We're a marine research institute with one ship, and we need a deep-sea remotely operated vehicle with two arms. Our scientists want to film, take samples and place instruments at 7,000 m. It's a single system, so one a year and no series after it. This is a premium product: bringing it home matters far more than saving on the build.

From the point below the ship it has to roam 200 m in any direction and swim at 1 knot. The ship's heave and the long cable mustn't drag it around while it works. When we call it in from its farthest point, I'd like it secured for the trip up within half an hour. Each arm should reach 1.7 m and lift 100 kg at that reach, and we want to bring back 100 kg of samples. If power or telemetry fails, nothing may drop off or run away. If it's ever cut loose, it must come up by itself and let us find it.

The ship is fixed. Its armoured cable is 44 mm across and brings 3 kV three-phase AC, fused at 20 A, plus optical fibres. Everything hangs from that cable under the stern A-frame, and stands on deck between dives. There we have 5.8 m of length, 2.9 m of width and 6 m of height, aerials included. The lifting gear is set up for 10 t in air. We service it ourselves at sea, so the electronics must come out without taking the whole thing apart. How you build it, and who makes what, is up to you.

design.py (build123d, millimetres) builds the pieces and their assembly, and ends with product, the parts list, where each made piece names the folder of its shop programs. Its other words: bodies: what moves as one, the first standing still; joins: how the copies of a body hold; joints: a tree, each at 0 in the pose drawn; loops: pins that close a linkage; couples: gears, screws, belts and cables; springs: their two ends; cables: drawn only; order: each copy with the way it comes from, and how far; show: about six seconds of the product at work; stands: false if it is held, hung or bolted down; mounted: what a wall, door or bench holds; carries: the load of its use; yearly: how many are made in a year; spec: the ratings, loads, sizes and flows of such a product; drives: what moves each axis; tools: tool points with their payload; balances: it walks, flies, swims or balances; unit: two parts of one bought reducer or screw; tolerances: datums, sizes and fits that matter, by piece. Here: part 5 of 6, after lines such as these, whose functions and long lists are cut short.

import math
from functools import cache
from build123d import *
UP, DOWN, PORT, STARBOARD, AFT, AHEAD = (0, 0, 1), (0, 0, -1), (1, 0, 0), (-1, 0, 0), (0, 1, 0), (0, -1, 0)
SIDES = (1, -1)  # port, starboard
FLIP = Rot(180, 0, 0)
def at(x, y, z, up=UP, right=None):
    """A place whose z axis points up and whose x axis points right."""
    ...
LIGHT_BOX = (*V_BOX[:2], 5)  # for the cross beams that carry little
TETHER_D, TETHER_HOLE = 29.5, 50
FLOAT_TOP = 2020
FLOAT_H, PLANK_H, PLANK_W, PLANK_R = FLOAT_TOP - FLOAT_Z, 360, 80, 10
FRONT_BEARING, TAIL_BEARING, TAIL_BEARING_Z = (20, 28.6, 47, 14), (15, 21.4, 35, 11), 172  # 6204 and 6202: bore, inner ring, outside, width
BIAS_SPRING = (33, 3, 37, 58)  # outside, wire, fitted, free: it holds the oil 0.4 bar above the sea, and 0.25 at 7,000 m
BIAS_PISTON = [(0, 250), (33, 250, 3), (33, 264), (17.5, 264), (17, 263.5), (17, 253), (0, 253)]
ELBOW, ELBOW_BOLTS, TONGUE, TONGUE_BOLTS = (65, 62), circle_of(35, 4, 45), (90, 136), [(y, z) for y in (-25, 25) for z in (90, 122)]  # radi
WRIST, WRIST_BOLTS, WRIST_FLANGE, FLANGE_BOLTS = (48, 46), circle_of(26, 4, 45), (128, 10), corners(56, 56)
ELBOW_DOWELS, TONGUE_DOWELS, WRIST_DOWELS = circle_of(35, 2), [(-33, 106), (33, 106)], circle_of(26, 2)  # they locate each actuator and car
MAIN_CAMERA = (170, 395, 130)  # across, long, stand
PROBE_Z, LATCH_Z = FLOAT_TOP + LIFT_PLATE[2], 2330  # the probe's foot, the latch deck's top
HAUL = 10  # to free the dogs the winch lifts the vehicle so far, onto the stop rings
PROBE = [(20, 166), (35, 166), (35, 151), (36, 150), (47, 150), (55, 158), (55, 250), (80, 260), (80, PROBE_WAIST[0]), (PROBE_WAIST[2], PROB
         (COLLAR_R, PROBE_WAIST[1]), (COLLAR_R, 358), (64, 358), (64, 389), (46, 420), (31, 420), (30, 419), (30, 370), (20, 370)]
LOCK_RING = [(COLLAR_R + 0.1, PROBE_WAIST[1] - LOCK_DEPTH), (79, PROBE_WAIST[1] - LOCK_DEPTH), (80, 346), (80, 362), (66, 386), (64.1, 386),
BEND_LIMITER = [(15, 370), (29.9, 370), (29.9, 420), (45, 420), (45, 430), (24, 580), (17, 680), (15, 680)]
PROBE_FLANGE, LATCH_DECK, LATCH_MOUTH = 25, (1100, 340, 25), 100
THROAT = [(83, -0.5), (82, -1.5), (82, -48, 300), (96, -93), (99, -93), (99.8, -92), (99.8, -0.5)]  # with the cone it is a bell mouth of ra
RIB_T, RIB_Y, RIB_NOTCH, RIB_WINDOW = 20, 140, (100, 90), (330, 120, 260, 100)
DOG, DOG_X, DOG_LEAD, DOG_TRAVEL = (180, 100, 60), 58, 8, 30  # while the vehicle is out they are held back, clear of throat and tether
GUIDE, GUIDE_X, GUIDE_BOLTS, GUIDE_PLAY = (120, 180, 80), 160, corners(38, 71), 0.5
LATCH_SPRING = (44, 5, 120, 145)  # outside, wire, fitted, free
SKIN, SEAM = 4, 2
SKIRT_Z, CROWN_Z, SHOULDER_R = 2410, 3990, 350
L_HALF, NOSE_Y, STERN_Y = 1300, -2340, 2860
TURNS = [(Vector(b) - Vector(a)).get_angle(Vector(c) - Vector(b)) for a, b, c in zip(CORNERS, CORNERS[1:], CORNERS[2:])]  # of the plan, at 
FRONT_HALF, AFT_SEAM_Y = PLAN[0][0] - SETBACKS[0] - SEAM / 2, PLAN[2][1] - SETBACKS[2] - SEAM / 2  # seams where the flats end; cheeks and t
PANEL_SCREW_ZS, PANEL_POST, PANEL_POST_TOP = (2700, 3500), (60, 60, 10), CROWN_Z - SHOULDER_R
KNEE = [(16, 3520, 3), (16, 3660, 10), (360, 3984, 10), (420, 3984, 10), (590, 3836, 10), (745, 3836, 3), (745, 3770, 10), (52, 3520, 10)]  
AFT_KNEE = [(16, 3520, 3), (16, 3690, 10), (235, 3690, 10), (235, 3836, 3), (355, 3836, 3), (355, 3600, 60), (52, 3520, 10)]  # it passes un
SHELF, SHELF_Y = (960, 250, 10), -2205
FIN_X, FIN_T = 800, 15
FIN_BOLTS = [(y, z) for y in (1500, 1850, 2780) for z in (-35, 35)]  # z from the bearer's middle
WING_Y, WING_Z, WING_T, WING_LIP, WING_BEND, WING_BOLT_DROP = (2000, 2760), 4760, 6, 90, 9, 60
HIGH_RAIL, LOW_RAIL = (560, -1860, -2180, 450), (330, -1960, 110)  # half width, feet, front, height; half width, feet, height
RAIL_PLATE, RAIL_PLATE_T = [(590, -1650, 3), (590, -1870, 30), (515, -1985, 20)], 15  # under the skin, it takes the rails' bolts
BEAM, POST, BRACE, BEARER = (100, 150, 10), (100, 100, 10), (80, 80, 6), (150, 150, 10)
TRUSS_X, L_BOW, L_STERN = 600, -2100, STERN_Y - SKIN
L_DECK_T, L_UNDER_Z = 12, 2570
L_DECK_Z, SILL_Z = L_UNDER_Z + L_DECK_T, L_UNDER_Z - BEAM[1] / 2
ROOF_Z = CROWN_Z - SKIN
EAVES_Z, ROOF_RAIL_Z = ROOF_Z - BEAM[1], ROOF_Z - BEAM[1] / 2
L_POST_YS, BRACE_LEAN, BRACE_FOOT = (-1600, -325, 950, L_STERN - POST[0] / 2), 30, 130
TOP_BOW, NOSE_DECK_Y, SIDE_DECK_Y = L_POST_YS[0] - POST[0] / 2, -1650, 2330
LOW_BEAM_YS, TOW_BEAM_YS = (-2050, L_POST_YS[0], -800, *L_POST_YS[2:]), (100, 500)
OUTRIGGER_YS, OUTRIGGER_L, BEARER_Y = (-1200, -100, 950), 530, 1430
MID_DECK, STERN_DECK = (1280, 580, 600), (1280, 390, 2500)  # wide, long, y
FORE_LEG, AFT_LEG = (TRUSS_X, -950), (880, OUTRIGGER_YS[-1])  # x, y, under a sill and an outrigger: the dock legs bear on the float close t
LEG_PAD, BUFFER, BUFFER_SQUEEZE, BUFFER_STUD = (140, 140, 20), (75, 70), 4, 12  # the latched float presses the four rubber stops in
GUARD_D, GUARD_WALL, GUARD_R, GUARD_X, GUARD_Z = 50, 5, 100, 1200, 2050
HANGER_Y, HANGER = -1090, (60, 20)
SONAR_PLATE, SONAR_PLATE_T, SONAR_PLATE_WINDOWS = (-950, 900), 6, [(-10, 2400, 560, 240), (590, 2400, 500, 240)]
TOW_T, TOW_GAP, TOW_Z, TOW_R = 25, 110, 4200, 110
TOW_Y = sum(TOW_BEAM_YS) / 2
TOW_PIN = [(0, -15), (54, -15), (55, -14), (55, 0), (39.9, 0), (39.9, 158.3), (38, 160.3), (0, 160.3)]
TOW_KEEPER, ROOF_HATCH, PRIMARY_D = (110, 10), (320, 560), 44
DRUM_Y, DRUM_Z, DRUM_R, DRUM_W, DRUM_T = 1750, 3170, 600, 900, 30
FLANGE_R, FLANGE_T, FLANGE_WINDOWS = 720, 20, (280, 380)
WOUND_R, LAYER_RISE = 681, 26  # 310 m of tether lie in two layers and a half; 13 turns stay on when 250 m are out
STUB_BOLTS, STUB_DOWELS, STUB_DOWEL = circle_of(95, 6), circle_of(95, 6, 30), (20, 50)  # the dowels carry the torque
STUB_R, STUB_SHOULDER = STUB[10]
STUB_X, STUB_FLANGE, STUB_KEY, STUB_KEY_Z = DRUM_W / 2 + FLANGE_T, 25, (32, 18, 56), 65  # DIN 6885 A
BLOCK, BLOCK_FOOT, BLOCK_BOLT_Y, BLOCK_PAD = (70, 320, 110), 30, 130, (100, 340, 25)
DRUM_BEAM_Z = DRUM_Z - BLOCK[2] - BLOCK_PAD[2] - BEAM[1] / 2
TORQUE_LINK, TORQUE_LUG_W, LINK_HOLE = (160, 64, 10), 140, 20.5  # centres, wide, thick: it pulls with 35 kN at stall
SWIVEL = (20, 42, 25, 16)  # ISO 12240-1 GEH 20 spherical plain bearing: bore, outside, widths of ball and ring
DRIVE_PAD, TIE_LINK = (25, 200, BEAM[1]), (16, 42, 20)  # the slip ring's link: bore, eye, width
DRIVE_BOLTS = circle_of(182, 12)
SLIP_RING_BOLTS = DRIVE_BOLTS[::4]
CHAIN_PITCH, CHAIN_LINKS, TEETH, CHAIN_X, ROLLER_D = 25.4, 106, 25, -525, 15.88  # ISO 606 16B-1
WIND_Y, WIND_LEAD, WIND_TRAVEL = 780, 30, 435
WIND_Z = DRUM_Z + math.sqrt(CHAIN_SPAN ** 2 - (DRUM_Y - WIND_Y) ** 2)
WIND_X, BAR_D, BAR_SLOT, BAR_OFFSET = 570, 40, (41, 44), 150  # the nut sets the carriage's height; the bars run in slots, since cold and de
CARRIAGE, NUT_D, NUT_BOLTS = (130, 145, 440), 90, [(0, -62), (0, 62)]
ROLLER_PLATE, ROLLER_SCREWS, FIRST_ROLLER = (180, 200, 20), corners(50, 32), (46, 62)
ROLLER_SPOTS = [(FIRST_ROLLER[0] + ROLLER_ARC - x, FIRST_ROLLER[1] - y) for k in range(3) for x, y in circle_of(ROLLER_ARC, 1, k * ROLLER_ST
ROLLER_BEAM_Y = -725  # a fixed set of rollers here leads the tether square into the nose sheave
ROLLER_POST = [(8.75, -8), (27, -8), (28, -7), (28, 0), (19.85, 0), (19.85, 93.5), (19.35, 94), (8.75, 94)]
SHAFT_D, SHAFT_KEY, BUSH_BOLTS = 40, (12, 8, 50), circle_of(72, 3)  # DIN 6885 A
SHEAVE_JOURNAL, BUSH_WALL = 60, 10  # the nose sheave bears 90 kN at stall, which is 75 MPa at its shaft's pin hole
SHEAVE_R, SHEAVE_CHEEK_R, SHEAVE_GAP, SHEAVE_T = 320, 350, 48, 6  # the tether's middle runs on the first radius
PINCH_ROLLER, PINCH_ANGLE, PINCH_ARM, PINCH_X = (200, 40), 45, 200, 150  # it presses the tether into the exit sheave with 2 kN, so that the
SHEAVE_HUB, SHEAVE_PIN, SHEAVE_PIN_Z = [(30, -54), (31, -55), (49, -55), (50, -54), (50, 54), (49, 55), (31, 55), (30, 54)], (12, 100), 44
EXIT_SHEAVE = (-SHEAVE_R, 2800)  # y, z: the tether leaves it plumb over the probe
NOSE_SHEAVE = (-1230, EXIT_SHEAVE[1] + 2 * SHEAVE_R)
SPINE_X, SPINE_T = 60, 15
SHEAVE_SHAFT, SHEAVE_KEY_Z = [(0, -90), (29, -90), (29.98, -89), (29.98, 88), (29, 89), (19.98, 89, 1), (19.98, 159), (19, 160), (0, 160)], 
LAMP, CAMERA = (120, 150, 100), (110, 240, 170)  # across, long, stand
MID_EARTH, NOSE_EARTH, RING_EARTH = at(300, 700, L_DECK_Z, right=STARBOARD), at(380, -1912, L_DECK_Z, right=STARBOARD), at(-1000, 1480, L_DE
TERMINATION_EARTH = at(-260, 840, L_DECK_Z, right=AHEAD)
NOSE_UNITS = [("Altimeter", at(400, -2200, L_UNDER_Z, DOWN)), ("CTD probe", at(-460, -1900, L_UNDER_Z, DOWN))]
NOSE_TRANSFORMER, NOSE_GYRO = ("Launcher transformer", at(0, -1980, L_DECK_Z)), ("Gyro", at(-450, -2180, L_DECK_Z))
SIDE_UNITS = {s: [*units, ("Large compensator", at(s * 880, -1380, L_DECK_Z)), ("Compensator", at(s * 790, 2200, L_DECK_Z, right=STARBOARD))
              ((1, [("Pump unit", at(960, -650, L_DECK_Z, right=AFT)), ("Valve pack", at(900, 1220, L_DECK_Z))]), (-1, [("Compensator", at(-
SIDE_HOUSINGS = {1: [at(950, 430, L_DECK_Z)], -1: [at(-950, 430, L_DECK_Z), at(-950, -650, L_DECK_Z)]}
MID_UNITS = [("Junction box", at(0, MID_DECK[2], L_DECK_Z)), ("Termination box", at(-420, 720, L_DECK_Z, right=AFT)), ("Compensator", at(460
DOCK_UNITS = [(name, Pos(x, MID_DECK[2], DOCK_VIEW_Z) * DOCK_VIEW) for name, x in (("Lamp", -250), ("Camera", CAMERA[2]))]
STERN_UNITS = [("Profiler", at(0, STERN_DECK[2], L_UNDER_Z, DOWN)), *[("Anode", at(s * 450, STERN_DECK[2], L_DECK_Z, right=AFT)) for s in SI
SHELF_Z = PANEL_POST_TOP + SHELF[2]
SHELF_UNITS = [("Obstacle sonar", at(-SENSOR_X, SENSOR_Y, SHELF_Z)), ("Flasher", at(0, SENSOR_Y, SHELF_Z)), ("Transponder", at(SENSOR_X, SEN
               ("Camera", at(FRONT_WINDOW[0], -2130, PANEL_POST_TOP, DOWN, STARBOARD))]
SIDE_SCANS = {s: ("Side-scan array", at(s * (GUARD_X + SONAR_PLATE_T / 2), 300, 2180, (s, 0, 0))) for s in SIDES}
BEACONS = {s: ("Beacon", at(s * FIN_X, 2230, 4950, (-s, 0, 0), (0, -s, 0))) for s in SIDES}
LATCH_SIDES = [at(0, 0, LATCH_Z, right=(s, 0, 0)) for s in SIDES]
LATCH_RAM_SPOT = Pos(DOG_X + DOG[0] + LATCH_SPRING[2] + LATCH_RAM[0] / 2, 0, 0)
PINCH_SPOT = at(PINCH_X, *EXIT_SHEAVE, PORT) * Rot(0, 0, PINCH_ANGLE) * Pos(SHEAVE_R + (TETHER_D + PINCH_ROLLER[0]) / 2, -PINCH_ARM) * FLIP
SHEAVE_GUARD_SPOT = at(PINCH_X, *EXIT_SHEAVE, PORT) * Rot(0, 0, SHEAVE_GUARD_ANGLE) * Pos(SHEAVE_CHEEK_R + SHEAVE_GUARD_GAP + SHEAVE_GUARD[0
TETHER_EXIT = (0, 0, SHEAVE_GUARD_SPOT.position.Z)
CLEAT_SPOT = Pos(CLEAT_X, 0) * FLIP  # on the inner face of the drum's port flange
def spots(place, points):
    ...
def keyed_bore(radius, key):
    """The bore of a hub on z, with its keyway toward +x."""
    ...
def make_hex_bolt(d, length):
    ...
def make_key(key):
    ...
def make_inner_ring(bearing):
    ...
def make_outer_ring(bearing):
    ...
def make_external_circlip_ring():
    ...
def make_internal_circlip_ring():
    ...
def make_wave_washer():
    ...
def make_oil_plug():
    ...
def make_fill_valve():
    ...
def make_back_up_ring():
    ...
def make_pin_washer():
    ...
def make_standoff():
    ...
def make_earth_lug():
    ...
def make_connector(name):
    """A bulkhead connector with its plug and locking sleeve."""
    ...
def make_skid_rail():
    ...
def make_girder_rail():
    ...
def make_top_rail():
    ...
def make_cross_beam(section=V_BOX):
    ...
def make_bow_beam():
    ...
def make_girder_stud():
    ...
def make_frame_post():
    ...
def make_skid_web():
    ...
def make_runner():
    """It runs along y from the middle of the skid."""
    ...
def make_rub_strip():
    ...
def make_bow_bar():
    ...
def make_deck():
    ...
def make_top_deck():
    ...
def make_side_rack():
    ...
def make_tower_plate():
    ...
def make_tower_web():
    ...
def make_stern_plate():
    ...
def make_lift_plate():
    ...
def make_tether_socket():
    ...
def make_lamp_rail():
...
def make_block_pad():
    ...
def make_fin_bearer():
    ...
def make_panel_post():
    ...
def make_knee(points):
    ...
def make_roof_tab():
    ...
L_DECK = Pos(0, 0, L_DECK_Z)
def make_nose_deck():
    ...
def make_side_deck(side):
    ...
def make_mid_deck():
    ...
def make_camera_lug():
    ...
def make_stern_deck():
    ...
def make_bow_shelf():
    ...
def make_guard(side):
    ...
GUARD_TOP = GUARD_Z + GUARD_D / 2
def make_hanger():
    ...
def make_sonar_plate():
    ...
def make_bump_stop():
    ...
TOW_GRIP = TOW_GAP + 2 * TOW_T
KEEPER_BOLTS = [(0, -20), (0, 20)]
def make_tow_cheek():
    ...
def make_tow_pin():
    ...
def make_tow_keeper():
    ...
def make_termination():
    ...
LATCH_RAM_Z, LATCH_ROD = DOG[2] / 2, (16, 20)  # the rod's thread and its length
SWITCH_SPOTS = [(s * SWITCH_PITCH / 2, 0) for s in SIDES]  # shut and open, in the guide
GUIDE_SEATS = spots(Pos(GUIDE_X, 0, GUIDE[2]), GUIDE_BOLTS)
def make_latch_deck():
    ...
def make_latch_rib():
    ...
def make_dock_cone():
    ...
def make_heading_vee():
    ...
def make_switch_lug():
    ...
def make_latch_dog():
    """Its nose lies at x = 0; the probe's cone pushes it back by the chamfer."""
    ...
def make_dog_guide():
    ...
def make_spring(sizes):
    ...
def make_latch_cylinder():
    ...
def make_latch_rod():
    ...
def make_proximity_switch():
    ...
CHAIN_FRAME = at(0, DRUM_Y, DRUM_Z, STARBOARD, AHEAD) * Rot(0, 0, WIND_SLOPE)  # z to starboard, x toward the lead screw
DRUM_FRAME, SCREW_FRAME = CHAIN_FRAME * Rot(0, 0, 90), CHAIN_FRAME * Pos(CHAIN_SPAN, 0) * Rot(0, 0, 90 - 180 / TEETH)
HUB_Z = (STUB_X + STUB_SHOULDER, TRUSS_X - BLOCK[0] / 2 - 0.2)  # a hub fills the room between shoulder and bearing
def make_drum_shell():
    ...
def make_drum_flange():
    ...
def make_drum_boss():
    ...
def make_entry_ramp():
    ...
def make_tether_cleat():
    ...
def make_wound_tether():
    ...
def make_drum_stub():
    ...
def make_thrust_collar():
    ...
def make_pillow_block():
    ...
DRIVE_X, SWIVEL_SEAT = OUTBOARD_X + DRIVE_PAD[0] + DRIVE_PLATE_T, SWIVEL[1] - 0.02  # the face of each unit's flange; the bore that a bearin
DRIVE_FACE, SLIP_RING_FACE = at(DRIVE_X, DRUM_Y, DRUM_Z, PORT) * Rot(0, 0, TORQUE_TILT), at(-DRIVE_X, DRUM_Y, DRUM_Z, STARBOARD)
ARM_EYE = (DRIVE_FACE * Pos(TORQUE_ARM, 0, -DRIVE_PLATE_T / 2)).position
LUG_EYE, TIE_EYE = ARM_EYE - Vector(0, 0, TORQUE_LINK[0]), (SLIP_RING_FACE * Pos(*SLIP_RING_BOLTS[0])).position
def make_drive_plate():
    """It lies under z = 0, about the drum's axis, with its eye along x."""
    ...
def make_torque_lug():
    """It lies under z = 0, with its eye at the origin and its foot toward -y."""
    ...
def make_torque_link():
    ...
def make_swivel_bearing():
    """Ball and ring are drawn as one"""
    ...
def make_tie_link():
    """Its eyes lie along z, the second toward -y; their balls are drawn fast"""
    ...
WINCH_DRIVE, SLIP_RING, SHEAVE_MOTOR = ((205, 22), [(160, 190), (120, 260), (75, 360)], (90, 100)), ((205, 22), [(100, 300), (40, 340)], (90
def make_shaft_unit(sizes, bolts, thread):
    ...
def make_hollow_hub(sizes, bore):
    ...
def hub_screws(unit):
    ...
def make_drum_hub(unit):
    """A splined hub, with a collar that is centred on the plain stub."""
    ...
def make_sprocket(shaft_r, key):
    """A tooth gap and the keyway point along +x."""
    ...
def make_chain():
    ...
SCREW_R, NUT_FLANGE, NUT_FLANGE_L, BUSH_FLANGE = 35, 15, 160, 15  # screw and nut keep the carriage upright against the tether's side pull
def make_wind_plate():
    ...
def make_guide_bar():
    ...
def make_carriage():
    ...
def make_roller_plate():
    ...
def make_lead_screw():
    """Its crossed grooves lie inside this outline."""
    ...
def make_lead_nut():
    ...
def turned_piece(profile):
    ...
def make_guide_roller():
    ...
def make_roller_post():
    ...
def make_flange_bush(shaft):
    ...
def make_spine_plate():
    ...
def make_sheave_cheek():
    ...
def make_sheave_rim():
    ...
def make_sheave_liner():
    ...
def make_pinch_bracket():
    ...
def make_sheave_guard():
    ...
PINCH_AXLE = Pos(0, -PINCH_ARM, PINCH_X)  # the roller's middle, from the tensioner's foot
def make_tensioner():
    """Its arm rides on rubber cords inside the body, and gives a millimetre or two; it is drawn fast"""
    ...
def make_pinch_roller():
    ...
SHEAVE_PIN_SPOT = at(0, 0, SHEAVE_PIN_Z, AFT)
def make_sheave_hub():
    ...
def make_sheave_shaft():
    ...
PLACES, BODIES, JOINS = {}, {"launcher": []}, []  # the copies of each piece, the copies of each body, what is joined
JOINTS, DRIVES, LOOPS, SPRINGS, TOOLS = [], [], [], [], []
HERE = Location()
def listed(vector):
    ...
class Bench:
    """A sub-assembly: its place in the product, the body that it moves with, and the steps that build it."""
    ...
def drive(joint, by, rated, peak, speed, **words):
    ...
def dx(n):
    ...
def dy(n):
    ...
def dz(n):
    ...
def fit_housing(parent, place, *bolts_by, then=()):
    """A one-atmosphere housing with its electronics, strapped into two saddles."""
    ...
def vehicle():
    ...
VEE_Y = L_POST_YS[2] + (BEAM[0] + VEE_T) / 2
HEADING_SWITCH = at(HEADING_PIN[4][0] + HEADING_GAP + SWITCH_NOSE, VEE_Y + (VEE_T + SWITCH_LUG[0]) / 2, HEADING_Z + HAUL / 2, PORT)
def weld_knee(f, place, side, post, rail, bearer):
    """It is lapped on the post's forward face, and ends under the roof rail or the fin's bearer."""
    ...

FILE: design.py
def weld_launcher_frame(f):
    """MAG-welded in a jig, proof-loaded, then painted."""
    sills = [f.put("Sill", Pos(TRUSS_X, SILL_Y, SILL_Z))]
    beams = [f.put("Launcher beam", Pos(0, y, SILL_Z), dx(-50), weld=sills) for y in LOW_BEAM_YS]
    sills.append(f.put("Sill", Pos(-TRUSS_X, SILL_Y, SILL_Z), dx(-50), weld=beams))
    ribs = [f.put("Latch rib", Pos(0, s * RIB_Y, LATCH_Z), dz(-200), weld=sills) for s in SIDES]
    latch = f.put("Latch deck", Pos(0, 0, LATCH_Z), dz(-50), weld=ribs)
    f.put("Latch throat", Pos(0, 0, LATCH_Z), dz(-50), weld=[latch])
    f.put("Dock cone", Pos(0, 0, LATCH_Z - LATCH_DECK[2]) * FLIP, dz(-100), weld=[latch])
    bracket = f.put("Pinch bracket", Pos(PINCH_X + SPINE_T / 2, 0), dz(50), weld=ribs)
    f.put("Sheave guard", SHEAVE_GUARD_SPOT, dy(50), weld=[bracket])
    vee = f.put("Heading vee", Pos(0, VEE_Y, 0), dy(50), weld=[beams[3]])
    f.put("Switch lug", HEADING_SWITCH, dy(50), weld=[vee])
    nose = f.put("Nose deck", L_DECK, dz(50), weld=[*sills, beams[0]])
    mid, _ = [f.put(kind, Pos(0, size[2], L_DECK_Z), dz(50), weld=sills) for kind, size in (("Mid deck", MID_DECK), ("Stern deck", STERN_DECK))]
    for _, place in DOCK_UNITS:
        f.put("Camera lug", Pos(place.position), dz(-50), weld=[mid])
    rails, front_posts = [], []
    for s, side, sill in zip(SIDES, ("Port", "Starboard"), sills):
        x = s * TRUSS_X
        f.put("Spine plate", Pos(s * (SPINE_X + SPINE_T / 2), 0), dz(50), weld=[*beams[1:3], ribs[1]])
        outriggers = [f.put("Outrigger", Pos(s * (OUTBOARD_X + OUTRIGGER_L / 2), y, SILL_Z), dx(s * 50), weld=[sill]) for y in OUTRIGGER_YS]
        for (out, y), beam in ((FORE_LEG, sill), (AFT_LEG, outriggers[-1])):
            leg = f.put("Dock leg", Pos(s * out, y, L_UNDER_Z - BEAM[1] - LEG_L / 2), dz(-50), weld=[beam])
            foot = Pos(s * out, y, L_UNDER_Z - BEAM[1] - LEG_L)
            pad = f.put("Leg pad", foot, dz(-50), weld=[leg])
            f.put("Stop ring", foot * Pos(0, 0, -LEG_PAD[2]), dz(-50), weld=[pad])
        posts = [f.put("Stern post" if y == L_POST_YS[-1] else "Launcher post", Pos(x, y, L_UNDER_Z + POST_L / 2), dz(50), weld=[sill]) for y in L_POST_YS]
        run = BRACE_FOOT + POST_L / 2 * math.tan(math.radians(BRACE_LEAN))
        braces = [f.put("Brace", Pos(x, L_POST_YS[1] + e * run, L_UNDER_Z + POST_L / 2) * Rot(0, 0, 90 - 90 * e) * Rot(-BRACE_LEAN, 0, 0), dz(50), weld=[sill]) for e in SIDES]
        drum_beam = f.put("Drum beam", Pos(x, DRUM_BEAM_Y, DRUM_BEAM_Z), dx(s * 120), weld=posts[2:])
        f.put("Block pad", Pos(x, DRUM_Y, DRUM_Z - BLOCK[2]), dz(50), weld=[drum_beam])
        kind, eye = ("Drive pad", LUG_EYE) if s > 0 else ("Link pad", TIE_EYE)
        pad = f.put(kind, Pos(s * (OUTBOARD_X + DRIVE_PAD[0] / 2), eye.Y, DRUM_BEAM_Z), dx(s * 50), weld=[drum_beam])
        if s > 0:
            f.put("Torque lug", at(DRIVE_X, eye.Y, eye.Z, PORT), dx(50), weld=[pad])
        f.put("Wind plate", Pos(s * (WIND_X + SPINE_T / 2), WIND_Y, WIND_Z), dy(-50), weld=[posts[2]])
        rails.append(f.put("Roof rail", Pos(x, ROOF_RAIL_Y, ROOF_RAIL_Z), dz(50), weld=posts + braces))
        bearer = f.put("Fin bearer", Pos(s * (OUTBOARD_X + BEARER[0] / 2), BEARER_MID, ROOF_RAIL_Z) * Rot(0, 90 - 90 * s, 0), dx(s * 50), weld=rails[-1:])
        deck = f.put(f"{side} deck", L_DECK, dx(s * 50), weld=outriggers)
        guard = f.put(f"{side} guard", HERE, dz(-50), weld=[nose, deck])
        f.put("Hanger", Pos(s * GUARD_X, HANGER_Y, GUARD_TOP), dx(s * 100), weld=[guard, deck])
        f.put("Sonar plate", Pos(s * GUARD_X, 0), dx(s * 100), weld=[guard, deck])
        for flat in FLATS:
            for place in post_places(flat, s):
                spot = place * Pos(0, PANEL_POST_Z, -SKIN - PANEL_POST[1] / 2)
                post = f.put("Panel post", spot, dz(50), weld=[nose if spot.position.Y < NOSE_DECK_Y else deck])
                front_posts += [post] * (flat == "front")
                if flat in ("side", "tail"):
                    weld_knee(f, place, s, post, rails[-1], bearer)
    f.put("Bow shelf", Pos(0, SHELF_Y, SHELF_Z), dz(50), weld=front_posts)
    beams = [f.put("Launcher beam", Pos(0, y, ROOF_RAIL_Z), dz(200), weld=rails) for y in (*TOW_BEAM_YS, L_POST_YS[0], L_POST_YS[-1])]
    f.put("Roller beam", Pos(0, ROLLER_BEAM_Y, ROOF_RAIL_Z), dz(200), weld=rails)
    f.put("Rail plate", Pos(0, 0, ROOF_Z), dy(-50), weld=[beams[2]])
    for s in SIDES:
        f.put("Tow cheek", Pos(s * (TOW_GAP + TOW_T) / 2, TOW_Y, TOW_Z), dz(50), weld=beams[:2])


def latch_benches(f):
    for side, place in zip(("port", "starboard"), LATCH_SIDES):
        latch = f.aside(f"{side} latch", place)
        latch.steps = f.steps
        yield latch, f"{side} dog"


THROUGH_WINDOW, FROM_ABOVE = (dz(5), dx(GUARD_X)), (dx(250), dz(900), dx(GUARD_X))


def fit_dogs(f):
    """The dogs in their guides; and the way that each is held back while the probe comes in."""
    held_back = {}
    for latch, body in latch_benches(f):
        dog = latch.put("Latch dog", Pos(DOG_X, 0), *THROUGH_WINDOW, body=body)
        latch.put("Dog guide", Pos(GUIDE_X, 0), *THROUGH_WINDOW)
        latch.fasten("Bolt M12x100", GUIDE_SEATS, then=FROM_ABOVE)
        for spot in spots(Pos(GUIDE_X, 0, GUIDE[2]), SWITCH_SPOTS[::-1]):
            latch.put("Proximity switch", spot, dz(30), *FROM_ABOVE)
        held_back[dog] = listed(latch.vector(dx(DOG_TRAVEL)))
    return held_back


def fit_latch(f):
    """Springs hold the dogs under the probe's collar; the cylinders can draw them back once the vehicle is hauled up off them."""
    tail = DOG_X + DOG[0]
    for latch, body in latch_benches(f):
        spring = latch.put("Latch spring", at(tail, 0, LATCH_RAM_Z, PORT), *THROUGH_WINDOW, body=body)
        cylinder = latch.step([latch.copy("Latch cylinder", LATCH_RAM_SPOT), latch.copy("Latch rod", LATCH_RAM_SPOT * Pos(0, 0, LATCH_RAM_Z) * ALONG_X, body)], dx(160), *THROUGH_WINDOW)
        latch.bolt_foot("Latch cylinder", LATCH_RAM_SPOT, LATCH_DECK[2], then=[dz(-150)])
        latch.aside("dog", Pos(tail, 0, LATCH_RAM_Z)).joint(body, "slide", f.body, body, PORT, range=[0, DOG_TRAVEL], after=HAULED_UP)
        drive(body, cylinder, 13000, 19000, 30)
        SPRINGS.append({"copy": spring, "from": [body, latch.point(tail, 0, LATCH_RAM_Z)], "to": [f.body, latch.point(tail + LATCH_SPRING[2], 0, LATCH_RAM_Z)]})


def fit_bush(f, kind, x, y, z, bolts="Bolt M10x30"):
    """A flanged bush in the plate whose outer face lies at x."""
    s = 1 if x > 0 else -1
    seat = at(x, y, z, (s, 0, 0))
    f.put(kind, seat, dx(s * 130))
    if bolts:
        f.fasten(bolts, spots(seat * Pos(0, 0, BUSH_FLANGE), BUSH_BOLTS))
    return seat * Pos(0, 0, BUSH_FLANGE)


def key_spot(key, radius):
    return at(radius - 0.6 * key[1], 0, 0, PORT, UP)


def fit_sheave(f, name, y, z, *moves, powered=False):
    axis = at(0, y, z, PORT)
    wheel = f.aside(name, axis, name)
    hub = wheel.put("Sheave hub")
    cheek = wheel.put("Sheave cheek", Pos(0, 0, -SHEAVE_GAP / 2 - SHEAVE_T), dz(-60), weld=[hub])
    rim = wheel.put("Sheave rim", Pos(0, 0, -SHEAVE_GAP / 2), dz(90), weld=[cheek])
    wheel.put("Sheave cheek", Pos(0, 0, SHEAVE_GAP / 2), dz(60), weld=[hub, rim])
    JOINS.append([*wheel.step([wheel.copy("Sheave liner")], in_place="wound"), rim, "glue"])
    f.fit(wheel, *moves)
    fit_bush(f, "Sheave bush", -SPINE_X - SPINE_T, y, z)
    flange = fit_bush(f, "Sheave bush", SPINE_X + SPINE_T, y, z, None if powered else "Bolt M10x30")
    shaft = f.put("Sheave shaft", axis, dx(260), body=name)
    f.put("Hard dowel 12x100", axis * SHEAVE_PIN_SPOT * Pos(0, 0, -SHEAVE_PIN[1] / 2), dz(400), body=name, press=[hub, shaft])
    wheel.joint(name, "hinge", f.body, name, UP)
    if powered:
        f.put("Shaft key", axis * Pos(0, 0, SHEAVE_KEY_Z) * key_spot(SHAFT_KEY, SHAFT_D / 2), dy(30), body=name)
        motor = f.pair("Sheave motor case", "Sheave motor hub", flange, (f.body, name), dx(90))
        f.fasten("Bolt M10x45", spots(flange * Pos(0, 0, SHEAVE_MOTOR[0][1]), BUSH_BOLTS), more=250, then=[dz(1400)])
        drive(name, motor, 400, 520, 90)


def fit_pinch_roller(f):
    roller = f.aside("pinch roller", PINCH_SPOT * PINCH_AXLE, "pinch roller")
    f.step([f.copy("Tensioner", PINCH_SPOT), roller.copy("Pinch roller")], (0, 120, 120))
    f.bolt_foot("Tensioner", PINCH_SPOT, SPINE_T)
    roller.joint(roller.body, "hinge", f.body, roller.body, UP)


PORT_FLANGE = FLIP * Pos(0, 0, DRUM_W / 2)  # its inner face, in the drum


def fit_set_screws(f, hub, unit):
    for seat in hub_screws(unit):
        f.fasten("Set screw M10x25", [hub * seat], "drum", more=150)


def fit_reducer(f, hub):
    """It rides on the port stub; a link between two spherical bearings holds the end of its torque arm."""
    eyes = [at(*eye, PORT) for eye in (ARM_EYE, LUG_EYE)]
    torque_arm = f.aside("torque arm")
    torque_arm.put("Swivel bearing", eyes[0], dx(40), press=[torque_arm.put("Drive plate", DRIVE_FACE)])
    f.put("Swivel bearing", eyes[1], dx(40), press=["Torque lug-1"])
    f.fit(torque_arm, dx(150))
    unit = f.step([f.copy("Winch drive case", DRIVE_FACE), f.copy("Winch drive hub", hub, "drum")], dx(150))
    f.fasten("Bolt M16x40", spots(DRIVE_FACE * Pos(0, 0, WINCH_DRIVE[0][1]), DRIVE_BOLTS))
    fit_set_screws(f, hub, WINCH_DRIVE)
    grip = SWIVEL[2] + 2 * TORQUE_LINK[2]
    for s in SIDES:
        f.put("Torque link", eyes[1] * Pos(0, TORQUE_LINK[0] / 2, s * (grip - TORQUE_LINK[2]) / 2), dx(s * 50))
    f.bolt_through(20, 70, grip, [eye * Pos(0, 0, grip / 2) for eye in eyes])
    drive("drum", unit, 24000, 30000, 20, brake=True)  # at full speed it takes nearly all of the pump's flow


def fit_slip_ring(f, hub):
    """It rides on the starboard stub, and a link from its flange keeps it from turning."""
    flange, wide = SLIP_RING[0][1], TIE_LINK[2]
    f.step([f.copy("Slip ring case", SLIP_RING_FACE), f.copy("Slip ring hub", hub, "drum")], dx(-150))
    fit_set_screws(f, hub, SLIP_RING)
    eye = at(*TIE_EYE, STARBOARD, AHEAD)
    f.put("Tie link", eye * Pos(0, 0, -wide / 2), dy(150))
    f.fasten("Bolt M16x40", [eye * Pos(0, DRUM_BEAM_Z - DRUM_Z)])
    f.bolt_through(16, 60, flange + wide, [eye * Pos(0, 0, flange)], [dy(200)])


def fit_winch(f):
    """The drum between its blocks, with the drive to port, and the chain and slip ring to starboard."""
    drum = f.aside("drum", DRUM_FRAME, "drum")
    ends = {-1: HERE, 1: FLIP}
    shell = drum.put("Drum shell", Pos(0, 0, -DRUM_W / 2))
    bosses = {}
    for s, end in ends.items():
        side = drum.aside("port flange" if s > 0 else "starboard flange", end * Pos(0, 0, DRUM_W / 2))
        flange = side.put("Drum flange")
        bosses[s] = side.put("Drum boss", Pos(0, 0, FLANGE_T), dz(50), weld=[flange])
        if s > 0:
            side.put("Entry ramp", HERE, dz(-50), weld=[flange])
        drum.fit(side, dz(-s * 80))
        JOINS.append([flange, shell, "weld"])
    inside = drum.aside("inside", PORT_FLANGE)
    inside.steps = drum.steps
    inside.mount([("Tether cleat", CLEAT_SPOT)], FLANGE_T, dz(-10), dy(-FLANGE_WINDOWS[1] / 2), dz(120))
    f.fit(drum, dz(1600))
    for s, end in ends.items():
        stub = DRUM_FRAME * end * Pos(0, 0, STUB_X)
        axle = f.put("Drum stub", stub, dx(s * 10), dz(20), dx(s * 400), body="drum")
        f.fasten("Bolt M16x55", spots(stub * Pos(0, 0, STUB_FLANGE), STUB_BOLTS), "drum")
        for spot in spots(stub * Pos(0, 0, STUB_FLANGE - STUB_DOWEL[1]), STUB_DOWELS):
            f.put("Hard dowel 20x50", spot, dx(s * 60), body="drum", press=[axle, bosses[s]])
        if s < 0:
            key = stub * Pos(0, 0, STUB_KEY_Z) * key_spot(STUB_KEY, STUB_R)
            f.put("Sprocket key", key, Plane(key).z_dir * 30, body="drum")
            f.put("Drum sprocket", DRUM_FRAME * Pos(0, 0, -CHAIN_X), dx(-300), body="drum")
        else:
            f.put("Thrust collar", at(HUB_Z[0], DRUM_Y, DRUM_Z, PORT), dx(300), body="drum")
        block = Pos(s * TRUSS_X, DRUM_Y, DRUM_Z - BLOCK[2])
        f.put("Pillow block", block, dx(s * 220))
        f.fasten("Bolt M20x50", [block * Pos(0, e * BLOCK_BOLT_Y, BLOCK_FOOT) for e in SIDES])
        (fit_reducer if s > 0 else fit_slip_ring)(f, stub * Pos(0, 0, DRIVE_X - STUB_X))
    drum.joint("drum", "hinge", f.body, "drum", DOWN)
    return drum.copy("Wound tether", Pos(0, 0, -DRUM_W / 2))


def fit_rollers(bench, name, place, screw):
    """Two curved rows of rollers, with the tether between them, on a plate that is screwed to the place."""
    top, (head, long) = place * Pos(0, 0, ROLLER_PLATE[2]), (-ROLLER_POST[0][1], ROLLER_POST[-1][1])
    out = Plane(place).z_dir
    bench.put("Roller plate", top, out * 30)
    bench.fasten(screw, spots(top, ROLLER_SCREWS))
    for s, which in zip(SIDES, ("port", "starboard")):
        for k, (x, y) in enumerate(ROLLER_SPOTS, 1):
            body, foot = f"{which} {name} roller {k}", top * Pos(s * x, y)
            bench.put("Guide roller", foot, out * 30, body=body)
            bench.put("Roller post", foot * Pos(0, 0, long) * FLIP, out * (long + 10))
            bench.fasten("Bolt M16x120", [foot * Pos(0, 0, long + head)])
            bench.aside(which, foot).joint(body, "hinge", bench.body, body, UP)


def fit_level_wind(f):
    """A self-reversing screw moves the carriage one tether pitch for each turn of the drum."""
    centre = Pos(0, WIND_Y, WIND_Z)
    wind, screw = f.aside("level wind", centre, "carriage"), centre.inverse() * SCREW_FRAME
    wind.put("Carriage")
    wind.step([wind.copy("Lead nut", ALONG_X), wind.copy("Lead screw", screw, "lead screw")], dx(700))
    wind.fasten("Bolt M10x35", spots(ALONG_X * Pos(0, 0, CARRIAGE[0] / 2 + NUT_FLANGE), NUT_BOLTS))
    key = screw * Pos(0, 0, STUB_X + STUB_KEY_Z) * key_spot(SHAFT_KEY, SHAFT_D / 2)
    wind.put("Shaft key", key, Plane(key).z_dir * 30, body="lead screw")
    wind.put("Screw sprocket", screw * Pos(0, 0, -CHAIN_X), dx(-120), body="lead screw")
    for s in SIDES:
        wind.put("Guide bar", at(-WIND_X, 0, s * BAR_OFFSET, PORT), dx(700), body=f.body)
    fit_rollers(wind, "carriage", Pos(0, 0, CARRIAGE[2] / 2), "Sunk screw M10x55")
    f.fit(wind, dy(-130), dz(-300), dy(-100), dx(2000))
    for s in SIDES:
        x = s * (WIND_X + SPINE_T)
        fit_bush(f, "Flange bush", x, WIND_Y, WIND_Z)
        f.fasten("Bolt M16x45", [at(x, WIND_Y, WIND_Z + e * BAR_OFFSET, (s, 0, 0)) for e in SIDES])
    f.step([f.copy("Chain", CHAIN_FRAME * Pos(0, 0, -CHAIN_X))], in_place="wound")
    wind.joint("lead screw", "hinge", f.body, "lead screw", PORT)
    wind.joint("carriage", "slide", f.body, "carriage", PORT, range=[-WIND_TRAVEL, WIND_TRAVEL])


CORNER_NAMES = {"cheek": {0: "Nose corner", 1: "Bow corner"}, "tail": {2: "Waist corner"}}


def welded_panel(f, side, s, flat):
    """A cheek or a tail: a rolled wall, a rolled top, and pressed corners between them."""
    panel = f.aside(f"{side} {flat}".lower())
    wall = panel.put(f"{side} {flat} panel")
    top = panel.put(f"{side} {flat} top", HERE, dz(50), weld=[wall])
    for k, kind in CORNER_NAMES[flat].items():
        port = Plane(corner_place(k) * Rot(0, 0, TURNS[k] / 2))
        out = (s * port.x_dir.X, port.x_dir.Y, 0)
        panel.put(kind, at(s * port.origin.X, port.origin.Y, port.origin.Z, UP, out), (Vector(out) + UP) * 50, weld=[wall, top])
    return panel


def fit_fairing(f):
    def screws(seats):
        f.fasten("Button screw M10x16", seats)

    def from_below(feet, thick):
        return [foot * Pos(0, 0, -thick) * FLIP for foot in feet]

    for s in SIDES:
        x, out = s * (FIN_X + FIN_T), (s, 0, 0)
        f.put("Fin", Pos(s * (FIN_X + FIN_T / 2), 0), dx(s * 100))
        f.fasten("Bolt M10x25", [at(x, y, ROOF_RAIL_Z + z, out) for y, z in FIN_BOLTS])
    roof = f.aside("aft roof")
    roof.put("Aft roof")
    roof.step([roof.copy("Strut", foot) for foot in STRUT_FEET], dz(50))
    roof.fasten("Bolt M12x25", from_below(STRUT_FEET, SKIN))
    f.fit(roof, dz(1300))
    screws(roof_seats(AFT_SEAM_Y, STERN_Y))
    f.put("Stabiliser", HERE, dz(500))
    f.fasten("Bolt M12x25", [foot * Pos(0, 0, STRUT_L + WING_T) for foot in STRUT_FEET])
    f.bolt_through(10, 35, FIN_T + WING_T, [at(s * (FIN_X + FIN_T), y, z, (s, 0, 0)) for s in SIDES for y, z in WING_BOLTS])
    f.mount(BEACONS.values(), FIN_T)
    f.put("Front panel", HERE, dz(1700))
    screws(panel_seats("front", SIDES))
    for s, side in zip(SIDES, ("Port", "Starboard")):
        f.fit(welded_panel(f, side, s, "cheek"), (s * 500, -300, 0))
        screws(panel_seats("cheek", [s]))
    f.put("Low rail", Pos(0, 0, CROWN_Z), dz(50))
    rail = f.aside("high rail", Pos(0, 0, CROWN_Z))
    hoop = rail.put("High rail")
    for s in SIDES:
        rail.put("Rail stay", Pos(s * HIGH_RAIL[0], 0), dy(50), weld=[hoop])
    f.fit(rail, dz(150))
    for feet in (LOW_FEET, HIGH_FEET, STAY_FEET):
        f.fasten("Bolt M12x40", from_below(feet, SKIN + RAIL_PLATE_T), more=250, then=[dx(150), dy(1000)])
    for s, side in zip(SIDES, ("Port", "Starboard")):
        f.put(f"{side} side panel", HERE, dx(s * 600))
        screws(panel_seats("side", [s]) + tab_seats("side", s))
        f.fit(welded_panel(f, side, s, "tail"), dx(s * 600))
        screws(panel_seats("tail", [s]) + tab_seats("tail", s))
    f.put("Fore roof", HERE, dz(400))
    screws(roof_seats(*SIDE_Y))
    f.put("Transom", HERE, dy(100))
    screws(TRANSOM_SEATS)


def between_posts(place, *moves):
    """A unit on a side deck is slid toward amidships, until it is clear of the knee above it."""
    y = place.position.Y
    return [*moves, *[dy(math.copysign(250, -y))] * (abs(y) < 1300)]


def launcher():
    f = Bench("launcher", HERE, "launcher")
    weld_launcher_frame(f)
    f.step([f.copy("Bump stop", Pos(s * x, y, FLOAT_TOP + BUFFER[1] - BUFFER_SQUEEZE)) for s in SIDES for x, y in (AFT_LEG, FORE_LEG)], dz(-90))
    for units in (STERN_UNITS, MID_UNITS, DOCK_UNITS, NOSE_UNITS):
        f.mount(units, L_DECK_T)
    f.mount([NOSE_TRANSFORMER], L_DECK_T, dz(10), dy(-800))
    f.mount([NOSE_GYRO], L_DECK_T)
    f.earth([MID_EARTH, TERMINATION_EARTH, NOSE_EARTH, RING_EARTH])
    f.put("Proximity switch", HEADING_SWITCH, dx(40))
    fit_sheave(f, "nose sheave", *NOSE_SHEAVE, dy(100), dz(1000))
    fit_sheave(f, "exit sheave", *EXIT_SHEAVE, dz(1600), powered=True)
    fit_pinch_roller(f)
    fit_rollers(f, "lead", Pos(0, ROLLER_BEAM_Y, EAVES_Z) * FLIP, "Sunk screw M10x35")
    tether = fit_winch(f)
    fit_level_wind(f)
    for s in SIDES:
        for unit in SIDE_UNITS[s]:
            f.mount([unit], L_DECK_T, *between_posts(unit[1], dz(15)))
        for place in SIDE_HOUSINGS[s]:
            fit_housing(f, place, then=between_posts(place))
        f.mount([SIDE_SCANS[s]], SONAR_PLATE_T)
    f.mount(SHELF_UNITS, SHELF[2])
    f.step([tether], in_place="wound")
    held_back = fit_dogs(f)
    f.fit(vehicle(), dz(-720), aside=held_back)
    fit_latch(f)
    fit_fairing(f)
    pin = at(-TOW_GRIP / 2, TOW_Y, TOW_Z, PORT)
    end = pin * Pos(0, 0, TOW_PIN[-1][1])
    f.put("Termination", Pos(0, TOW_Y, TOW_Z), dz(250), body="termination")
    f.put("Tow pin", pin, dx(-180))
    f.put("Tow keeper", end, dx(30))
    f.fasten("Bolt M10x30", spots(end * Pos(0, 0, TOW_KEEPER[1]), KEEPER_BOLTS))
    f.aside("tow", Pos(0, TOW_Y, TOW_Z)).joint("tow", "hinge", f.body, "termination", PORT, range=[-30, 30], holds_by="load")
    f.aside("exit", Pos(TETHER_EXIT)).joint("pay out", "cord", f.body, "vehicle", DOWN, range=[-HAUL, TETHER_L], after={f"{side} dog": DOG_TRAVEL for side in ("port", "starboard")})
    return f


TETHER_L = 250000
TURN = math.radians(1) * (WOUND_R - TETHER_D / 2)  # tether paid out by one degree of the drum, on its outer layer; the inner ones give less
HAULED_UP = {"drum": round((1 - HAUL) / TURN, 2)}  # just short of the stop rings
ROV = launcher()


def copies(kind, piece):
    return [place * piece for place in PLACES[kind]]


if __name__ == "__main__":
    assembly = Compound(children=[
        *copies("Sill", make_sill()),  # Sill
        *copies("Launcher beam", make_launcher_beam()),  # Launcher beam
        *copies("Latch rib", make_latch_rib()),  # Latch rib
        *copies("Latch deck", make_latch_deck()),  # Latch deck
        *copies("Latch throat", turned_piece(THROAT)),  # Latch throat
        *copies("Dock cone", make_dock_cone()),  # Dock cone
        *copies("Pinch bracket", make_pinch_bracket()),  # Pinch bracket
        *copies("Sheave guard", make_sheave_guard()),  # Sheave guard
        *copies("Heading vee", make_heading_vee()),  # Heading vee
        *copies("Switch lug", make_switch_lug()),  # Switch lug
        *copies("Nose deck", make_nose_deck()),  # Nose deck
        *copies("Mid deck", make_mid_deck()),  # Mid deck
        *copies("Camera lug", make_camera_lug()),  # Camera lug
        *copies("Stern deck", make_stern_deck()),  # Stern deck
        *copies("Spine plate", make_spine_plate()),  # Spine plate
        *copies("Dock leg", make_dock_leg()),  # Dock leg
        *copies("Leg pad", make_leg_pad()),  # Leg pad
        *copies("Stop ring", make_stop_ring()),  # Stop ring
        *copies("Outrigger", make_outrigger()),  # Outrigger
        *copies("Launcher post", make_launcher_post()),  # Launcher post
        *copies("Stern post", make_stern_post()),  # Stern post
        *copies("Brace", make_brace()),  # Brace
        *copies("Drum beam", make_drum_beam()),  # Drum beam
        *copies("Block pad", make_block_pad()),  # Block pad
        *copies("Drive pad", make_drive_pad()),  # Drive pad
        *copies("Link pad", make_link_pad()),  # Link pad
        *copies("Torque lug", make_torque_lug()),  # Torque lug
        *copies("Wind plate", make_wind_plate()),  # Wind plate
        *copies("Roof rail", make_roof_rail()),  # Roof rail
        *copies("Fin bearer", make_fin_bearer()),  # Fin bearer
        *copies("Port deck", make_side_deck(1)),  # Port deck
        *copies("Port guard", make_guard(1)),  # Port guard
        *copies("Hanger", make_hanger()),  # Hanger
        *copies("Sonar plate", make_sonar_plate()),  # Sonar plate
        *copies("Panel post", make_panel_post()),  # Panel post

        *copies("Knee", make_knee(KNEE)),  # Knee
        *copies("Aft knee", make_knee(AFT_KNEE)),  # Aft knee
        *copies("Roof tab", make_roof_tab()),  # Roof tab
        *copies("Starboard deck", make_side_deck(-1)),  # Starboard deck
        *copies("Starboard guard", make_guard(-1)),  # Starboard guard
        *copies("Bow shelf", make_bow_shelf()),  # Bow shelf
        *copies("Roller beam", make_roller_beam()),  # Roller beam
        *copies("Rail plate", make_rail_plate()),  # Rail plate
        *copies("Tow cheek", make_tow_cheek()),  # Tow cheek
        *copies("Bump stop", make_bump_stop()),  # Bump stop
        *copies("Profiler", make_oil_case("Profiler")),  # Profiler
        *copies("Anode", make_anode()),  # Anode
        *copies("Junction box", make_oil_case("Junction box")),  # Junction box
        *copies("Camera", make_looking_unit("Camera", CAMERA)),  # Camera
        *copies("Camera port", make_port(CAMERA)),  # Camera port
        *copies("Lamp", make_looking_unit("Lamp", LAMP)),  # Lamp
        *copies("Lamp port", make_port(LAMP)),  # Lamp port
        *copies("Altimeter", make_upright_unit("Altimeter")),  # Altimeter
        *copies("CTD probe", make_upright_unit("CTD probe")),  # CTD probe
        *copies("Gyro", make_upright_unit("Gyro")),  # Gyro
        *copies("Transformer", make_oil_case("Transformer")),  # Transformer
        *copies("Launcher transformer", make_oil_case("Launcher transformer")),  # Launcher transformer
        *copies("Earth lug", make_earth_lug()),  # Earth lug
        *copies("Flange bush", make_flange_bush(SHAFT_D)),  # Flange bush
        *copies("Sheave bush", make_flange_bush(SHEAVE_JOURNAL)),  # Sheave bush
        *copies("Sheave hub", make_sheave_hub()),  # Sheave hub
        *copies("Sheave cheek", make_sheave_cheek()),  # Sheave cheek
        *copies("Sheave rim", make_sheave_rim()),  # Sheave rim
        *copies("Sheave liner", make_sheave_liner()),  # Sheave liner
        *copies("Sheave shaft", make_sheave_shaft()),  # Sheave shaft
        *copies("Shaft key", make_key(SHAFT_KEY)),  # Shaft key
        *copies("Sheave motor case", make_shaft_unit(SHEAVE_MOTOR, BUSH_BOLTS, 10)),  # Sheave motor case
        *copies("Sheave motor hub", make_hollow_hub(SHEAVE_MOTOR, keyed_bore(SHAFT_D / 2, SHAFT_KEY))),  # Sheave motor hub
        *copies("Tensioner", make_tensioner()),  # Tensioner
        *copies("Pinch roller", make_pinch_roller()),  # Pinch roller
        *copies("Roller plate", make_roller_plate()),  # Roller plate
        *copies("Guide roller", make_guide_roller()),  # Guide roller
        *copies("Roller post", make_roller_post()),  # Roller post
        *copies("Drum shell", make_drum_shell()),  # Drum shell
        *copies("Drum flange", make_drum_flange()),  # Drum flange
        *copies("Drum boss", make_drum_boss()),  # Drum boss
        *copies("Entry ramp", make_entry_ramp()),  # Entry ramp
        *copies("Tether cleat", make_tether_cleat()),  # Tether cleat
        *copies("Drum stub", make_drum_stub()),  # Drum stub
        *copies("Sprocket key", make_key(STUB_KEY)),  # Sprocket key
        *copies("Drum sprocket", make_sprocket(STUB_R, STUB_KEY)),  # Drum sprocket
        *copies("Pillow block", make_pillow_block()),  # Pillow block
        *copies("Drive plate", make_drive_plate()),  # Drive plate
        *copies("Swivel bearing", make_swivel_bearing()),  # Swivel bearing
        *copies("Torque link", make_torque_link()),  # Torque link
        *copies("Tie link", make_tie_link()),  # Tie link
        *copies("Slip ring case", make_shaft_unit(SLIP_RING, SLIP_RING_BOLTS, 16)),  # Slip ring case
        *copies("Slip ring hub", make_drum_hub(SLIP_RING)),  # Slip ring hub
        *copies("Thrust collar", make_thrust_collar()),  # Thrust collar
        *copies("Winch drive case", make_shaft_unit(WINCH_DRIVE, DRIVE_BOLTS, 16)),  # Winch drive case
        *copies("Winch drive hub", make_drum_hub(WINCH_DRIVE)),  # Winch drive hub
        *copies("Wound tether", make_wound_tether()),  # Wound tether
        *copies("Carriage", make_carriage()),  # Carriage
        *copies("Lead nut", make_lead_nut()),  # Lead nut
        *copies("Lead screw", make_lead_screw()),  # Lead screw
        *copies("Screw sprocket", make_sprocket(SHAFT_D / 2, SHAFT_KEY)),  # Screw sprocket
        *copies("Guide bar", make_guide_bar()),  # Guide bar
        *copies("Chain", make_chain()),  # Chain
        *copies("Pump unit", make_pump_unit()),  # Pump unit
        *copies("Valve pack", make_oil_case("Valve pack")),  # Valve pack
        *copies("Compensator", make_compensator()),  # Compensator
        *copies("Large compensator", make_large_compensator()),  # Large compensator
        *copies("Housing barrel", make_barrel()),  # Housing barrel
        *copies("Connector cap", make_connector_cap()),  # Connector cap
        *copies("Output connector", make_connector("Output connector")),  # Output connector
        *copies("Fibre penetrator", make_connector("Fibre penetrator")),  # Fibre penetrator
        *copies("Connector", make_connector("Connector")),  # Connector
        *copies("Back-up ring", make_back_up_ring()),  # Back-up ring
        *copies("Tray", make_tray()),  # Tray
        *copies("Electronics module", make_electronics_module()),  # Electronics module
        *copies("Cold plate", make_cold_plate()),  # Cold plate
        *copies("Gap pad", make_gap_pad()),  # Gap pad
        *copies("Plunger bar", make_plunger_bar()),  # Plunger bar
        *copies("Spring plunger", make_spring_plunger()),  # Spring plunger
        *copies("Standoff", make_standoff()),  # Standoff
        *copies("Switch board", make_switch_board()),  # Switch board
        *copies("Blind cap", make_blind_cap()),  # Blind cap
        *copies("Saddle", make_saddle()),  # Saddle
        *copies("Strap liner", make_strap_liner()),  # Strap liner
        *copies("Strap", make_strap()),  # Strap
        *copies("Side-scan array", make_side_scan_array()),  # Side-scan array
        *copies("Obstacle sonar", make_upright_unit("Obstacle sonar")),  # Obstacle sonar
        *copies("Transponder", make_upright_unit("Transponder")),  # Transponder
        *copies("Flasher", make_upright_unit("Flasher")),  # Flasher
        *copies("Satellite beacon", make_satellite_beacon()),  # Satellite beacon
        *copies("Weight release", make_weight_release()),  # Weight release
        *copies("Drop weight", make_drop_weight()),  # Drop weight
        *copies("Skid rail", make_skid_rail()),  # Skid rail
        *copies("Bow beam", make_bow_beam()),  # Bow beam
        *copies("Cross beam", make_cross_beam()),  # Cross beam
        *copies("Light beam", make_cross_beam(LIGHT_BOX)),  # Light beam
        *copies("Deck", make_deck()),  # Deck
        *copies("Girder stud", make_girder_stud()),  # Girder stud
        *copies("Girder rail", make_girder_rail()),  # Girder rail
        *copies("Skid web", make_skid_web()),  # Skid web
        *copies("Frame post", make_frame_post()),  # Frame post
        *copies("Bow bar", make_bow_bar()),  # Bow bar
        *copies("Top rail", make_top_rail()),  # Top rail
        *copies("Side rack", make_side_rack()),  # Side rack
        *copies("Top deck", make_top_deck()),  # Top deck
        *copies("Tower plate", make_tower_plate()),  # Tower plate
        *copies("Tower web", make_tower_web()),  # Tower web
        *copies("Lift plate", make_lift_plate()),  # Lift plate
        *copies("Stern plate", make_stern_plate()),  # Stern plate
        *copies("Heading post", make_heading_post()),  # Heading post
        *copies("Heading pin", make_heading_pin()),  # Heading pin
        *copies("Lamp rail", make_lamp_rail()),  # Lamp rail
        *copies("Strobe mast", make_strobe_mast()),  # Strobe mast
        *copies("Mast pad", make_mast_pad()),  # Mast pad
        *copies("Runner", make_runner()),  # Runner
        *copies("Rub strip", make_rub_strip()),  # Rub strip
        *copies("Probe foot", make_probe_foot()),  # Probe foot
        *copies("Probe", turned_piece(PROBE)),  # Probe
        *copies("Lock ring", turned_piece(LOCK_RING)),  # Lock ring
        *copies("Bend limiter", turned_piece(BEND_LIMITER)),  # Bend limiter
        *copies("Tether socket", make_tether_socket()),  # Tether socket
        *copies("Thruster nose", make_thruster_nose()),  # Thruster nose
        *copies("Lip seal", make_lip_seal()),  # Lip seal
        *copies("Thruster shaft", make_thruster_shaft()),  # Thruster shaft
        *copies("Thruster rotor", make_rotor()),  # Thruster rotor
        *copies("Bearing 6204 inner ring", make_inner_ring(FRONT_BEARING)),  # Bearing 6204 inner ring
        *copies("Bearing 6204 outer ring", make_outer_ring(FRONT_BEARING)),  # Bearing 6204 outer ring
        *copies("Bearing 6202 inner ring", make_inner_ring(TAIL_BEARING)),  # Bearing 6202 inner ring
        *copies("Bearing 6202 outer ring", make_outer_ring(TAIL_BEARING)),  # Bearing 6202 outer ring
        *copies("Shaft circlip", make_external_circlip_ring()),  # Shaft circlip
        *copies("Bore circlip", make_internal_circlip_ring()),  # Bore circlip
        *copies("Wave washer", make_wave_washer()),  # Wave washer
        *copies("Thruster housing", make_thruster_housing()),  # Thruster housing
        *copies("Thruster stator", make_stator()),  # Thruster stator
        *copies("Thruster tail", make_thruster_tail()),  # Thruster tail
        *copies("Diaphragm", make_diaphragm()),  # Diaphragm
        *copies("Bias piston", turned_piece(BIAS_PISTON)),  # Bias piston
        *copies("Bias spring", make_spring(BIAS_SPRING)),  # Bias spring
        *copies("Oil plug", make_oil_plug()),  # Oil plug
        *copies("Fill valve", make_fill_valve()),  # Fill valve
        *copies("Thruster cap", make_thruster_cap()),  # Thruster cap
        *copies("Thruster mount", make_thruster_mount()),  # Thruster mount
        *copies("Mount gusset", make_mount_gusset()),  # Mount gusset
        *copies("Duct", make_duct()),  # Duct
        *copies("Propeller", make_propeller()),  # Propeller
        *copies("Strobe", make_upright_unit("Strobe")),  # Strobe
        *copies("Rotator case", make_rotator_case()),  # Rotator case
        *copies("Rotator output", make_rotator_output()),  # Rotator output
        *copies("Pan bracket", make_pan_bracket()),  # Pan bracket
        *copies("Main camera", make_main_camera()),  # Main camera
        *copies("Main camera port", make_port(MAIN_CAMERA)),  # Main camera port
        *copies("Bow block", make_bow_block()),  # Bow block
        *copies("Core block", make_core_block()),  # Core block
        *copies("Bay block", make_bay_block()),  # Bay block
        *copies("Tower block", make_tower_block()),  # Tower block
        *copies("Under block", make_under_block()),  # Under block
        *copies("Lower stern block", make_stern_block(PLANK_H)),  # Lower stern block
        *copies("Stern block", make_stern_block(FLOAT_H - PLANK_H, [HERE])),  # Stern block
        *copies("Side plank", make_side_plank()),  # Side plank
        *copies("Foam washer", make_foam_washer()),  # Foam washer
        *copies("Termination box", make_oil_case("Termination box")),  # Termination box
        *copies("Azimuth case", make_azimuth_case()),  # Azimuth case
        *copies("Azimuth output", make_azimuth_output()),  # Azimuth output
        *copies("Turret base", make_turret_base()),  # Turret base
        *copies("Turret cheek", make_turret_cheek()),  # Turret cheek
        *copies("Turret boss", make_turret_boss()),  # Turret boss
        *copies("Arm bush", make_arm_bush()),  # Arm bush
        *copies("Ram barrel", make_ram_barrel()),  # Ram barrel
        *copies("Ram rod", make_ram_rod()),  # Ram rod
        *copies("Short arm pin", make_arm_pin(SHORT_GRIP)),  # Short arm pin
        *copies("Pin washer", make_pin_washer()),  # Pin washer
        *copies("Upper arm side", make_upper_arm_side()),  # Upper arm side
        *copies("Upper arm web", make_upper_arm_web()),  # Upper arm web
        *copies("Forearm side", make_forearm_side()),  # Forearm side
        *copies("Forearm web", make_forearm_web()),  # Forearm web
        *copies("Elbow case", make_elbow_case()),  # Elbow case
        *copies("Elbow output", make_elbow_output()),  # Elbow output
        *copies("Wrist case", make_wrist_case()),  # Wrist case
        *copies("Wrist output", make_wrist_output()),  # Wrist output
        *copies("Elbow shim", make_shim(ELBOW[1], ELBOW_BOLTS, ELBOW_DOWELS)),  # Elbow shim
        *copies("Tongue shim", make_shim(TONGUE_SHIM, TONGUE_BOLTS, TONGUE_DOWELS)),  # Tongue shim
        *copies("Wrist shim", make_shim(WRIST[1], WRIST_BOLTS, WRIST_DOWELS)),  # Wrist shim
        *copies("Yoke base", make_yoke_base()),  # Yoke base
        *copies("Yoke cheek", make_yoke_cheek()),  # Yoke cheek
        *copies("Roll case", make_roll_case()),  # Roll case
        *copies("Roll output", make_roll_output()),  # Roll output
        *copies("Jaw piston", make_jaw_piston()),  # Jaw piston
        *copies("Jaw cheek", make_jaw_cheek()),  # Jaw cheek
        *copies("Finger", make_finger()),  # Finger
        *copies("Finger bush", make_finger_bush()),  # Finger bush
        *copies("Long arm pin", make_arm_pin(LONG_GRIP)),  # Long arm pin
        *copies("Basket", make_basket()),  # Basket
        *copies("Basket end", make_basket_end()),  # Basket end
        *copies("Latch dog", make_latch_dog()),  # Latch dog
        *copies("Dog guide", make_dog_guide()),  # Dog guide
        *copies("Proximity switch", make_proximity_switch()),  # Proximity switch
        *copies("Latch spring", make_spring(LATCH_SPRING)),  # Latch spring
        *copies("Latch cylinder", make_latch_cylinder()),  # Latch cylinder
        *copies("Latch rod", make_latch_rod()),  # Latch rod
        *copies("Fin", make_fin()),  # Fin
        *copies("Aft roof", make_aft_roof()),  # Aft roof
        *copies("Strut", make_strut()),  # Strut
        *copies("Stabiliser", make_stabiliser()),  # Stabiliser
        *copies("Beacon", make_beacon()),  # Beacon
        *copies("Front panel", make_front_panel()),  # Front panel
        *copies("Port cheek panel", make_cheek_panel(1)),  # Port cheek panel
        *copies("Starboard cheek panel", make_cheek_panel(-1)),  # Starboard cheek panel
        *copies("Port cheek top", make_panel_top("cheek", 1)),  # Port cheek top
        *copies("Starboard cheek top", make_panel_top("cheek", -1)),  # Starboard cheek top
        *copies("Nose corner", make_shoulder_corner(0)),  # Nose corner
        *copies("Bow corner", make_shoulder_corner(1)),  # Bow corner
        *copies("Low rail", make_hand_rail(LOW_RAIL_PATH)),  # Low rail
        *copies("High rail", make_hand_rail(HIGH_RAIL_PATH)),  # High rail
        *copies("Rail stay", make_rail_stay()),  # Rail stay
        *copies("Port side panel", make_side_panel(1)),  # Port side panel
        *copies("Port tail panel", make_tail_panel(1)),  # Port tail panel
        *copies("Starboard side panel", make_side_panel(-1)),  # Starboard side panel
        *copies("Starboard tail panel", make_tail_panel(-1)),  # Starboard tail panel
        *copies("Port tail top", make_panel_top("tail", 1)),  # Port tail top
        *copies("Starboard tail top", make_panel_top("tail", -1)),  # Starboard tail top
        *copies("Waist corner", make_shoulder_corner(2)),  # Waist corner
        *copies("Fore roof", make_fore_roof()),  # Fore roof
        *copies("Transom", make_transom()),  # Transom
        *copies("Termination", make_termination()),  # Termination
        *copies("Tow pin", make_tow_pin()),  # Tow pin
        *copies("Tow keeper", make_tow_keeper()),  # Tow keeper
        *copies("Bolt M6x16", make_hex_bolt(6, 16)),  # Bolt M6x16
        *copies("Bolt M8x20", make_hex_bolt(8, 20)),  # Bolt M8x20
        *copies("Bolt M8x25", make_hex_bolt(8, 25)),  # Bolt M8x25
        *copies("Bolt M8x30", make_hex_bolt(8, 30)),  # Bolt M8x30
        *copies("Bolt M8x55", make_hex_bolt(8, 55)),  # Bolt M8x55
        *copies("Bolt M10x16", make_hex_bolt(10, 16)),  # Bolt M10x16
        *copies("Bolt M10x25", make_hex_bolt(10, 25)),  # Bolt M10x25
        *copies("Bolt M10x30", make_hex_bolt(10, 30)),  # Bolt M10x30
        *copies("Bolt M10x35", make_hex_bolt(10, 35)),  # Bolt M10x35
        *copies("Bolt M10x40", make_hex_bolt(10, 40)),  # Bolt M10x40
        *copies("Bolt M10x45", make_hex_bolt(10, 45)),  # Bolt M10x45
        *copies("Bolt M10x160", make_hex_bolt(10, 160)),  # Bolt M10x160
        *copies("Bolt M12x20", make_hex_bolt(12, 20)),  # Bolt M12x20
        *copies("Bolt M12x25", make_hex_bolt(12, 25)),  # Bolt M12x25
        *copies("Bolt M12x30", make_hex_bolt(12, 30)),  # Bolt M12x30
